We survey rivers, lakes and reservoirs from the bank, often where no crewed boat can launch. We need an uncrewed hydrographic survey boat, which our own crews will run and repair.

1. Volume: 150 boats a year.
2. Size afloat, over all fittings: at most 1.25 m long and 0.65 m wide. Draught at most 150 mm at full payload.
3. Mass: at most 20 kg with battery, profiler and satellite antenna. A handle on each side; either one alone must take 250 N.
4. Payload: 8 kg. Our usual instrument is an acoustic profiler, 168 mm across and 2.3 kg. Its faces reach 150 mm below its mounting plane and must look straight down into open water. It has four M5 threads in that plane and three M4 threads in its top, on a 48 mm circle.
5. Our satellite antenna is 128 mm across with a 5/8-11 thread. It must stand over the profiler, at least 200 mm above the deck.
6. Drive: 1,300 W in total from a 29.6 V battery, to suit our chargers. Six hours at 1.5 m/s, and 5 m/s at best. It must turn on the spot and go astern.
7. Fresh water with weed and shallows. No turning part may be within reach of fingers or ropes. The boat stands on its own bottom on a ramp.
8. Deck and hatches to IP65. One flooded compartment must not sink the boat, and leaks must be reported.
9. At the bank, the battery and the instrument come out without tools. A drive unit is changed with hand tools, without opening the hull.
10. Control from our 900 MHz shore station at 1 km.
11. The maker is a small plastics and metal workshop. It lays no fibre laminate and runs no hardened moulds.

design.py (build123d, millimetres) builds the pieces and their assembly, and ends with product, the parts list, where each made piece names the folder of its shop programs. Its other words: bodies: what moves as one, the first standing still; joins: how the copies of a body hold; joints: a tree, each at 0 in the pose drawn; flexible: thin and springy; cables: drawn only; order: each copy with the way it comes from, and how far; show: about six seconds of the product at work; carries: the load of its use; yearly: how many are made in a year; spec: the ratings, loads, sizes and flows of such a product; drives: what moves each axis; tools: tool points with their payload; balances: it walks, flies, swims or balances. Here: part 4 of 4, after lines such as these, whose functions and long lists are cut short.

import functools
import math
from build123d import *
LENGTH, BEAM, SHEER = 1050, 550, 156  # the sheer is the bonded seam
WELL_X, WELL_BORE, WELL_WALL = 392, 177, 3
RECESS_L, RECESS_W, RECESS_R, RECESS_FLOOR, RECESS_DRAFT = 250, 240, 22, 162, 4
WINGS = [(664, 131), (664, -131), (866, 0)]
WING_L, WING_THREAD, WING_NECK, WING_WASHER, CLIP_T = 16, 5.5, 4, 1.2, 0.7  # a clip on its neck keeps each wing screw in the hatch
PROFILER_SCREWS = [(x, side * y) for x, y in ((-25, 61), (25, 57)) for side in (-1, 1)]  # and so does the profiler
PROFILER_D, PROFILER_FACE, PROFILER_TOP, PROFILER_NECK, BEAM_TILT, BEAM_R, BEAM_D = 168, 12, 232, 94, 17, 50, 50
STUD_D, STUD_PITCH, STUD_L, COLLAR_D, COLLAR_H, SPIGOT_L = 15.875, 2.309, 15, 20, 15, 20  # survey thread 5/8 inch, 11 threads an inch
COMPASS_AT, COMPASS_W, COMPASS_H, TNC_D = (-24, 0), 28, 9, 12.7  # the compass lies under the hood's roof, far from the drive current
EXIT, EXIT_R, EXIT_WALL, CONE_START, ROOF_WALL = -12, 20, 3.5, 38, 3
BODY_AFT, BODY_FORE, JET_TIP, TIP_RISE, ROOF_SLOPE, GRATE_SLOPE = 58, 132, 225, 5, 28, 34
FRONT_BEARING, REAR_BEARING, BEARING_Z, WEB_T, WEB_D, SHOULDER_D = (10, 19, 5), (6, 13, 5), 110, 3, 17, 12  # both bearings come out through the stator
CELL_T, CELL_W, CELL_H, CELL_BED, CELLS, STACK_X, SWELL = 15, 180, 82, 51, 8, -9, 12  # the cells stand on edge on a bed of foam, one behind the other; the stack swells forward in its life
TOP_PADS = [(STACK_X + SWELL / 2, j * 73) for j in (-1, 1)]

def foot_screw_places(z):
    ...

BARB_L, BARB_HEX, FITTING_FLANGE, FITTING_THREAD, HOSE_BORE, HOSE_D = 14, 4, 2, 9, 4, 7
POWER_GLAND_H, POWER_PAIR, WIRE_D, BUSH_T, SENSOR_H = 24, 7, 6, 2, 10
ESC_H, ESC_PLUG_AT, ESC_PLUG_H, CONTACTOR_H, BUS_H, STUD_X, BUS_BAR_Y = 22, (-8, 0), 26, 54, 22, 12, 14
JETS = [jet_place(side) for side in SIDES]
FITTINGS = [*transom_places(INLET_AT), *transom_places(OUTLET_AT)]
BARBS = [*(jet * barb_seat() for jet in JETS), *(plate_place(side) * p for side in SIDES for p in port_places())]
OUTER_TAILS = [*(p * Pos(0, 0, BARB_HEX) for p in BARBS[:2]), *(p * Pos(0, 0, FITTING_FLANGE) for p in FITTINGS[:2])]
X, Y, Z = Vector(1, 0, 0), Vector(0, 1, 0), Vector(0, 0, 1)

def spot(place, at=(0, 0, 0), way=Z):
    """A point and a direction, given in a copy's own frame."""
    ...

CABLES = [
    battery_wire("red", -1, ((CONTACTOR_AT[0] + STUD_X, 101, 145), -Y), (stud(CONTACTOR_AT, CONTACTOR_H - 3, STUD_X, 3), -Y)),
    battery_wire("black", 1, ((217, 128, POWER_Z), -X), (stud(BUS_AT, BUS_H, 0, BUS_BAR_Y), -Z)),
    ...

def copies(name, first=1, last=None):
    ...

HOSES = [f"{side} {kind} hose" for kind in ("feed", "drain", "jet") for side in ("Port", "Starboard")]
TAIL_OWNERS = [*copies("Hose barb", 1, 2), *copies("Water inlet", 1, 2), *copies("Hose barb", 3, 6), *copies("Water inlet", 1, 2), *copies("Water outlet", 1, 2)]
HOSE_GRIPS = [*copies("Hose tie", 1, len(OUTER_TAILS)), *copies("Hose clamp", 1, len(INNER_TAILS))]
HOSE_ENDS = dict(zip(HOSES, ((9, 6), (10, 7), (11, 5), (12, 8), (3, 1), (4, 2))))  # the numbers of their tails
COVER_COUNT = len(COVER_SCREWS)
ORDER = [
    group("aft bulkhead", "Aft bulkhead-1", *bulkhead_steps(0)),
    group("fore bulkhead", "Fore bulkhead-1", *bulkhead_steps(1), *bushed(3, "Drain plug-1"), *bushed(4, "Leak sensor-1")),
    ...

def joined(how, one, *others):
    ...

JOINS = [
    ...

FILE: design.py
    *joined("glue", "Shelf-1", *copies("Bearer", 1, 2), *copies("Plate nut", 1, 4), *copies("Shelf nut", 1, 8)),
    *joined("glue", "Fore hatch-1", *copies("Hatch spacer", 1, 3)), *joined("glue", "Aft cover-1", *copies("Cover spacer", 1, COVER_COUNT)),
    *([f"Wing clip-{k}", f"Wing screw-{k}", "snap"] for k in range(1, len(WINGS) + 1)),
    *joined("glue", "Battery tray-1", "Battery cradle-1", *copies("Stringer", 1, 2)),
    *joined("glue", "Battery case-1", "Battery frame-1", "Cell pad-1"), *joined("glue", "Battery lid-1", *copies("Lid stud", 1, 2)),
    *(pair for k in range(1, CELLS) for pair in joined("weld", f"Cell link-{k}", *copies("Cell", k, k + 1))), ["Tab lug-1", "Cell-1", "weld"], ["Tab lug-2", f"Cell-{CELLS}", "weld"],  # ultrasonic, on the tabs
    *([f"Cell-{k}", f"Cell-{k + 1}", "glue"] for k in range(1, CELLS)), *joined("glue", "Cell-1", "End pad-1", "Cell cap-1"), [f"Cell-{CELLS}", "Swell pad-1", "glue"],  # by double-sided tape
    *joined("glue", "Cell-2", *copies("Side pad", 1, 2)), *joined("glue", "Cell cap-1", "Battery management-1", "Fuse holder-1", *copies("Top pad", 1, len(TOP_PADS))),  # by double-sided tape
    *(pair for name in copies("Strap", 1, 2) for pair in joined("tie", name, "Battery tray-1", "Battery lid-1")),  # drawn tight by their cam buckles
    ["Mast-1", "Mast stud-1", "glue"], ["Mast tie-1", "Mast-1", "tie"],
    ["Head base-1", "Telemetry module-1", "glue"], ["Head hood-1", "Compass-1", "glue"], ["Electronics box-1", "Radio-1", "glue"],  # by foam tape, which is pulled off to change them
    *(pair for n in (1, 2) for pair in (
        *joined("press", f"Jet body-{n}", f"Front outer ring-{n}", *copies("Shaft seal", 2 * n - 1, 2 * n)), [f"Jet body-{n}", f"Motor stator-{n}", "glue"],
        [f"Tail cone-{n}", f"Lead seal-{n}", "glue"], [f"Nozzle-{n}", f"Lead bush-{n}", "glue"],
        *joined("press", f"Shaft-{n}", f"Front inner ring-{n}", f"Rear inner ring-{n}"), [f"Shaft-{n}", f"Motor rotor-{n}", "glue"])),
    *(pair for name, ends in HOSE_ENDS.items() for k in ends  # stretched over the barbs by hand
      for pair in ([f"{name}-1", TAIL_OWNERS[k - 1], "press"], [HOSE_GRIPS[k - 1], f"{name}-1", "tie" if k <= len(OUTER_TAILS) else "clamp"])),
]


# ---- The product
def made(name, material, finish, **more):
    return {name: {"folder": name.lower().replace(" ", "_"), "material": material, "finish": finish, **more}}


def thread(male, d, pitch, start, end):
    return {"male": male, "d": d, "pitch": pitch, "from": list(start) if isinstance(start, tuple) else [0, 0, start], "to": list(end) if isinstance(end, tuple) else [0, 0, end]}


def unit(name, material, finish, grams, *threads, **more):
    return {"bought": name, "material": material, "finish": finish, "grams": grams, **({"threads": list(threads)} if threads else {}), **more}


def stainless(name):
    return {"bought": name, "material": "stainless steel 316", "finish": "stainless steel"}


def panel_nut(d, pitch, flats, height):
    return unit(f"thin panel nut M{d}x{pitch}, hexagon {flats}, {height} thick, brass", "brass", "nickel", round(height * flats / 16, 1), thread(False, d, pitch, 0, height))


YELLOW, WHITE, BLACK, GREY, BLUE, JET_GREY = "#f9c10f plastic", "#f4f4f0 plastic", "#17181b plastic", "#a4a7ad plastic", "#4664b4 plastic", "#b9babc paint"
MOTOR = "frameless brushless motor 36 x 36, 300 KV, 650 W, 0.6 N m, sensorless"
WHIP = "whip aerial 900 MHz, 700 long, two loading coils, N panel mount"
PROFILER = "acoustic Doppler current profiler, 4 beams, 168 dia, 12 V 3 W"
ANTENNA = "GNSS survey antenna 128 dia, 5/8-11 socket, with TNC lead"
JET_PLUG = "sealed circular cable plug M20, keyed, 3 pins, 30 A, IP68"
BUFFER = "rubber anti-vibration mount 10 x 10 with two studs M4 x 10"
ROTORS = {name: [f"{piece}-{n}" for piece in ("Shaft", "Motor rotor", "Front inner ring", "Rear inner ring", "Hub washer", "Hub screw", "Impeller nut")] + [f"{hand} impeller-1"]
          for n, name, hand in ((1, "port impeller", "Left"), (2, "starboard impeller", "Right"))}
RPM = 8000

product = {
    "name": "Uncrewed hydrographic survey boat",
    "yearly": 150,
    "pieces": {
        **made("Hull", "ASA", YELLOW), **made("Deck", "ASA", YELLOW), **made("Well tube", "PVC", "dark grey plastic"), **made("Well collar", "PA12", "dark grey paint"), **made("Well flange", "ABS", GREY),
        **made("Aft bulkhead", "ABS", GREY), **made("Fore bulkhead", "ABS", GREY), **made("Stringer", "ABS", GREY), **made("Bearer", "ABS", GREY), **made("Shelf", "ABS", GREY),
        **made("Middle bilge stringer", "ABS", GREY), **made("Fore bilge stringer", "ABS", GREY), **made("Bow frame", "ABS", GREY),
        **made("Buoyancy block", "foam", "#d8e2e8 plastic"),
        **made("Deck nut", "brass C360", "brass"), **made("Nut bar", "ABS", GREY), **made("Socket backing", "ABS", GREY), **made("Whip backing", "PA12", GREY),
        **made("Fore hatch", "aluminium 5052-H32", "#f4f4f0 paint"), **made("Aft cover", "aluminium 5052-H32", "#9a9da2 paint"), **made("Cover frame", "aluminium 5052-H32", "aluminium"),
        **made("Hatch gasket", "foam", "black rubber"), **made("Cover gasket", "foam", "black rubber"), **made("Box gasket", "foam", "black rubber"),  # soft closed-cell EPDM sponge, 12 kPa at a quarter
        **made("Port pocket", "ASA", "#c4c6cc plastic"), **made("Starboard pocket", "ASA", "#c4c6cc plastic"), **made("Port handle", "PA12", BLACK), **made("Starboard handle", "PA12", BLACK),
        **made("Port lens", "resin", "#d02038 plastic"), **made("Starboard lens", "resin", "#2c6428 plastic"), **made("Bow panel", "PA12", "#f9c10f paint"),
        **made("Bracket", "phenolic laminate", BLACK), **made("Mast foot", "aluminium 6061-T6", "#f4f4f0 paint"), **made("Mast", "aluminium 6061-T6", "#17181b anodised"),
        **made("Mast stud", "aluminium 6061-T6", "#17181b anodised"), **made("Head base", "PA12", WHITE), **made("Head hood", "PA12", "#f4f4f0 paint"),
        **made("Jet body", "aluminium A356", JET_GREY), **made("Intake", "aluminium A356", JET_GREY), **made("Nozzle", "aluminium A356", JET_GREY), **made("Grate", "stainless steel 316", "#c2c4c8 paint"),
        **made("Tail cone", "aluminium 6061-T6", "dark grey anodised aluminium"), **made("Bearing carrier", "aluminium 6061-T6", "aluminium"), **made("Shaft", "stainless steel 420", "stainless steel"),
        **made("Left impeller", "aluminium A356", "dark grey anodised aluminium"), **made("Right impeller", "aluminium A356", "dark grey anodised aluminium"), **made("Lug pad", "rubber EPDM", "black rubber"),
        **made("Cold plate", "aluminium 6061-T6", "aluminium"), **made("Electronics box", "PA12", "dark grey plastic"), **made("Box lid", "aluminium 5052-H32", "aluminium"),
        **made("Main board", "FR4", "green"), **made("Battery tray", "ABS", GREY), **made("Battery cradle", "PA12", GREY), **made("Battery case", "ABS V0", BLACK), **made("Battery lid", "ABS V0", BLACK),
        **made("Battery frame", "ABS V0", BLACK), **made("Battery gasket", "foam", "black rubber"), **made("Cell cap", "ABS V0", BLACK), **made("Cell link", "copper", "copper"),
        **{name: piece for pad in ("Cell", "Top", "Side", "End", "Swell") for name, piece in made(f"{pad} pad", "foam", "dark grey plastic").items()},
        "Fender": unit("edge fender profile 20 x 17, EPDM sponge with skin, 2.8 m, spliced", "rubber EPDM", "black rubber", 470),
        "Cover screw": stainless("ISO7380 M4x12"), "Button screw": stainless("ISO7380 M5x12"), "Grate screw": stainless("ISO7380 M3x6"), "Tail screw": stainless("ISO10642 M3x6"),
        "Handle bolt": stainless("ISO4762 M5x35"), "Lug screw": stainless("ISO4762 M4x25"), "Cap screw": stainless("ISO4762 M4x12"), "Plate screw": stainless("ISO4762 M3x20"),
        "Mast screw": stainless("ISO4026 M5x8"), "Hub screw": stainless("ISO4026 M4x12"), "Passage plug": stainless("ISO4026 M5x5"),
        "Tapping screw": stainless("TAPPING 2.9x9.5"), "Pack screw": stainless("TAPPING 2.9x13"), "Impeller nut": stainless("ISO7040 M6"), "Locknut": stainless("ISO10511 M4"),
        "Lug insert": {"bought": "INSERT M4x8", "material": "brass", "finish": "brass"}, "Wing clip": {**stainless("DIN6799 4"), "flexible": True},
        "Hub washer": unit("shim ring DIN 988, 6 x 12 x 1, stainless", "stainless steel 316", "stainless steel", 0.7),
        "Shelf nut": unit("bonding nut M4, flange 12, 6 high, stainless", "stainless steel 316", "stainless steel", 1.8, thread(False, 4, 0.7, 0, 6)),
        "Plate nut": unit("bonding nut M3, flange 10, 5 high, stainless", "stainless steel 316", "stainless steel", 1.2, thread(False, 3, 0.5, 0, 5)),
        "Lid stud": unit("bonding stud M4 x 12, flange 15, stainless", "stainless steel 316", "stainless steel", 2.6, thread(True, 4, 0.7, 0, 12)),
        "Hatch spacer": unit("aluminium spacer ring 9.6 x 14 x 4", "aluminium", "aluminium", 0.9),
        "Cover spacer": unit("aluminium round spacer M4 x 2, plain, outside 7", "aluminium", "aluminium", 0.1),
        "Cover washer": unit("sealing washer M4, 9 x 1, stainless with a bonded EPDM lip", "stainless steel 316", "stainless steel", 0.3),
        "Hatch washer": unit("large washer M5, 20 x 1.2, stainless", "stainless steel 316", "stainless steel", 2.8),
        "Wing screw": unit("captive wing screw M5 x 16 with a neck of 4, stainless", "stainless steel 316", "stainless steel", 8.4, thread(True, 5, 0.8, WING_THREAD - WING_L, -WING_L)),
        "Star knob": unit("star knob 25, M5x20 stainless stud, DIN 6336", "PA6-GF30", BLACK, 9.2, thread(True, 5, 0.8, 0, -20)),
        "Socket nut": panel_nut(20, 1.5, 24, 3), "Fitting nut": panel_nut(16, 1, 19, 2.5), "Gland nut": panel_nut(12, 1.5, 15, 2.8), "Transom nut": panel_nut(8, 1, 13, 4),
        "Aerial nut": unit("thin panel nut 1/4-36, hexagon 7.9, 1.8 thick, brass", "brass", "nickel", 0.4, thread(False, 6.35, 0.706, 0, 1.8)),
        "Antenna nut": unit("thin panel nut 1/2-28, hexagon 16, 2.5 thick, brass", "brass", "nickel", 2, thread(False, TNC_D, 0.907, 0, 2.5)),
        "Front outer ring": stainless("BEARING 6800"), "Front inner ring": stainless("BEARING 6800"), "Rear outer ring": stainless("BEARING 686"), "Rear inner ring": stainless("BEARING 686"),
        "O-ring": {"bought": "ORING 34.5x1.5", "material": "rubber NBR", "finish": "black rubber"},
        "Shaft seal": unit("rotary shaft seal 8 x 22 x 7, type AS with dust lip, FKM, stainless spring", "rubber FKM", "black rubber", 4),
        "Lead seal": unit("cable sealing sleeve 9 x 11 x 15, potted in", "rubber NBR", "black rubber", 0.6),
        "Lead bush": unit("cable grommet with flange and tapered boot, 9 x 13, glued in", "rubber EPDM", "black rubber", 1.5),
        "Motor stator": unit(MOTOR, "electrical steel M270-35A", "copper", 185), "Motor rotor": unit(MOTOR, "magnet", "nickel", 55),
        "Hose barb": unit("hose barb fitting M5, hose 4 mm, straight, stainless", "stainless steel 316", "stainless steel", 3.2, thread(True, 5, 0.8, 0, -4.5)),
        "Water inlet": unit("bulkhead hose fitting M8x1, hose 4 mm both sides, with seal", "stainless steel 316", "stainless steel", 7, thread(True, 8, 1, 0, -FITTING_THREAD)),
        "Water outlet": unit("through-hull water outlet M8x1, hose 4 mm, with seal", "stainless steel 316", "dark grey paint", 6, thread(True, 8, 1, 0, -FITTING_THREAD)),
        **{name: unit("silicone hose 4 x 7", "silicone", "#5a2d96 rubber", 3, tube=HOSE_D) for name in HOSES},
        "Hose tie": unit("cable tie 2.5 x 100, black nylon, 80 N", "PA6", BLACK, 0.2, flexible=True), "Mast tie": unit("cable tie 3.6 x 140, black nylon, 180 N", "PA6", BLACK, 0.6, flexible=True),
        "Hose clamp": unit("one-ear hose clamp 7, band 5 x 0.5, stainless", "stainless steel 316", "stainless steel", 0.7, flexible=True),
        "Drain bush": unit("flanged drain bush M12 x 1.5, for bonding, ABS", "ABS", YELLOW, 1.2, thread(False, 12, 1.5, -6, BUSH_T)),
        "Garboard plug": unit("flat drain plug M12 x 1.5 with coin slot and seal", "PA6", YELLOW, 1.6, thread(True, 12, 1.5, 0, -8)),
        "Drain plug": unit("winged drain plug M12 x 1.5 with seal", "PA6", BLACK, 2.2, thread(True, 12, 1.5, 0, -8)),
        "Leak sensor": unit("water sensor with two electrodes, M12 x 1.5, with seal", "PA6", BLACK, 6, thread(True, 12, 1.5, 0, -14)),
        "Bilge probe": unit("water sensor with two electrodes, potted, 14 dia", "PA6", BLACK, 3),
        "Power socket": unit("sealed circular panel socket M20, keyed, 3 pins, 30 A, IP68", "PA6", BLUE, 16, thread(True, 20, 1.5, 0, -12), thread(True, 20, 1, 11, 17)),
        "Battery socket": unit("sealed circular jam-nut socket M20, rear mounted, keyed, 2 poles with side screw terminals for 10 mm2, 80 A, IP68", "PA6", BLACK, 34, thread(True, 20, 1.5, -2, 11)),
        "Jet plug": unit(JET_PLUG, "PA6", BLACK, 22, thread(False, 20, 1, 11, 17)), "Jet plug cap": unit(JET_PLUG, "PA6", BLUE, 5),
        "Battery plug": unit("sealed circular angled plug M20, keyed, 2 poles, anti-spark, 80 A, IP68", "PA6", BLACK, 26, thread(False, 20, 1.5, 5, 11)),
        "Gland": unit("compact nylon cable gland M12 x 1.5 for 3 to 6.5 mm, IP68", "PA6", "light grey plastic", 3.9, thread(True, 12, 1.5, 0, -8)),
        "Power gland": unit("nylon cable gland M20 x 1.5 with an insert for two cables of 6 mm, IP68", "PA6", "light grey plastic", 11, thread(True, 20, 1.5, 0, -9)),
        "Motor plug": unit("sealed circular cable plug M16, keyed, 3 pins, 30 A, IP68", "PA6", BLACK, 12, thread(False, 16, 1, 0, 6)),
        "Vent": unit("membrane vent M12 x 1.5 with hood, IP68", "PA6", WHITE, 4, thread(True, 12, 1.5, 0, -8)),
        "Main switch": unit("sealed panel push button 16 mm, latching, 36 V 3 A, IP67", "stainless steel 304", BLACK, 16, thread(True, 16, 1, 0, -15)),
        "Blanking plug": unit("blanking plug M16 x 1 for an aerial socket, IP68", "PA6", GREY, 6, thread(True, 16, 1, 0, -10)),
        "Side lamp": unit("LED lamp 8 mm, 12 V 0.3 W, potted", "PC", "clear", 2),
        "Whip base": unit(WHIP, "brass", BLACK, 62, thread(True, 16, 1, 0, -21)), "Whip rod": unit(WHIP, "stainless steel 304", "stainless steel", 60),
        "Whip base coil": unit(WHIP, "PVC", BLACK, 4), "Whip centre coil": unit(WHIP, "PVC", BLACK, 4),
        "Short aerial": unit("rubber aerial 2.4 GHz, 140 long, SMA panel mount", "TPE", BLACK, 14, thread(True, 6.35, 0.706, 0, -8)),
        "Antenna base": unit(ANTENNA, "aluminium", "#26282b paint", 230, thread(False, STUD_D, STUD_PITCH, 0, STUD_L + 2)), "Radome": unit(ANTENNA, "ASA", WHITE, 120),
        "Profiler": unit(PROFILER, "acetal (POM)", "#e8e8e4 plastic", 2200, *(thread(False, 5, 0.8, (x, y, RECESS_FLOOR), (x, y, RECESS_FLOOR - 11)) for x, y in PROFILER_SCREWS),
                         *(thread(False, 4, 0.7, tuple(p.position), tuple(p.position - Z * 11)) for p in foot_screw_places(PROFILER_TOP))),
        "Profiler face": unit(PROFILER, "polyurethane", "#8e1a26 plastic", 25),
        "Range finder": unit("sealed ultrasonic range finder 36 mm, 12 V, 10 m, IP67", "PA6", BLACK, 28, thread(True, 12, 1.5, 0, -9)),
        "Head plug": unit("angled sealed connector M12, with panel socket, IP67", "PA6", BLACK, 10, thread(True, 12, 1.5, 0, -8)),
        "Antenna plug": unit("angled TNC plug, 50 ohm, with sealed bulkhead jack, IP67", "brass", BLACK, 24, thread(True, TNC_D, 0.907, 0, -8)),
        "Compass": unit("three-axis compass module, 5 V, potted, IP67", "PA6", BLACK, 9),
        "Telemetry module": unit("GNSS receiver and 2.4 GHz telemetry module, 12 V 3 W, IP67", "aluminium", "aluminium", 60),
        "Radio": unit("radio modem 900 MHz for control and data, 5 V 2 W", "aluminium", "aluminium", 35),
        "Speed controller": unit("brushless speed controller 8S 60 A, limit set to 30 A, reversible, potted", "aluminium", "#28406e paint", 95,
                                 thread(True, 16, 1, (*ESC_PLUG_AT, ESC_H + 1), (*ESC_PLUG_AT, ESC_H + 7))),
        "Contactor": unit("sealed DC contactor 100 A, coil 24 to 36 V with diode", "PA6", BLACK, 150),
        "Fuse holder": unit("covered fuse holder with MIDI fuse 80 A 58 V", "PA6", "#b02820 plastic", 25),
        "Bus block": unit("covered two-pole bus block 100 A with blade fuses 2 x 30 A and 2 x 3 A, 58 V, and control terminals", "PA6", BLACK, 60),
        "Buffer rubber": unit(BUFFER, "rubber", "black rubber", 0.7), "Buffer plate": unit(BUFFER, "zinc steel", "zinc steel", 1.8, thread(True, 4, 0.7, -1.5, -11.5)),
        "Cell": unit("lithium polymer pouch cell 3.7 V 25 Ah 4C, 15 x 180 x 82, nickel-clad tabs 24 long", "aluminium foil", "aluminium", 475),
        "Tab lug": unit("tubular crimp lug 10 mm2 with a blank palm, copper", "copper", "copper", 5),
        "Battery management": unit("battery management unit 8S 80 A, potted, with balancer, protection and thermistor", "aluminium", "#26282b paint", 130),
        "Battery grip": unit("bow handle 116 x 20, 28 clear, for two M4 studs", "aluminium", "#26282b paint", 28),
        "Strap": unit("webbing strap 25 with cam buckle", "fabric", "black fabric", 35),
    },
    "bodies": {"hull": ["Hull-1"], **ROTORS},
    "joins": JOINS,
    "joints": [{"name": name, "type": "hinge", "on": "hull", "moves": name, "at": list(spot(jet, (0, 0, BEARING_Z))[0]), "axis": [1, 0, 0]} for name, jet in zip(ROTORS, JETS)],
    "drives": [{"joint": name, "by": [f"Motor stator-{n}", f"Motor rotor-{n}"], "rated": 0.6, "peak": 0.9, "speed": RPM * 6} for n, name in enumerate(ROTORS, 1)],
    "tools": [{"on": "Bracket-1", "at": [WELL_X, 0, RECESS_FLOOR], "payload_kg": 8}],
    "balances": True,  # it floats, with about 110 of draught at full payload; ashore it stands on its jets and its forefoot
    "cables": CABLES,
    "order": ORDER,
    "show": [{"light": True, "seconds": 0.5},
             {"move": {"port impeller": -1440, "starboard impeller": 1440}, "seconds": 2.5, "steady": True},  # ahead along a survey line
             {"move": {"port impeller": -2520, "starboard impeller": 360}, "seconds": 1.5, "steady": True},  # turning on the spot
             {"move": {"port impeller": -1440, "starboard impeller": -720}, "seconds": 1.5, "steady": True}],  # astern, to hold station
    "carries": [{"on": ["Bracket-1"], "newtons": 80}],
    "spec": {"size": [None, BEAM, None], "grams": 19900, "volts": 29.6, "watts": 1300, "ip": 65,
             "loads": [{"on": f"{side} handle-1", "newtons": 250, "way": [0, 0, 1]} for side in ("Port", "Starboard")],
             "flows": [{"of": "water", "bar": 0.5, "in": list(spot(jet, (0, -12, JET_TIP - 36))[0]), "out": list(spot(jet, (0, -10, EXIT + 3))[0]), "bore": 10} for jet in JETS]
             + [{"of": "water", "bar": 0.2, "in": list(spot(tap, (0, 0, -8))[0]), "out": list(outlet.position), "bore": 2} for tap, outlet in zip(BARBS, FITTINGS[2:])]},  # the controllers' cooling
}
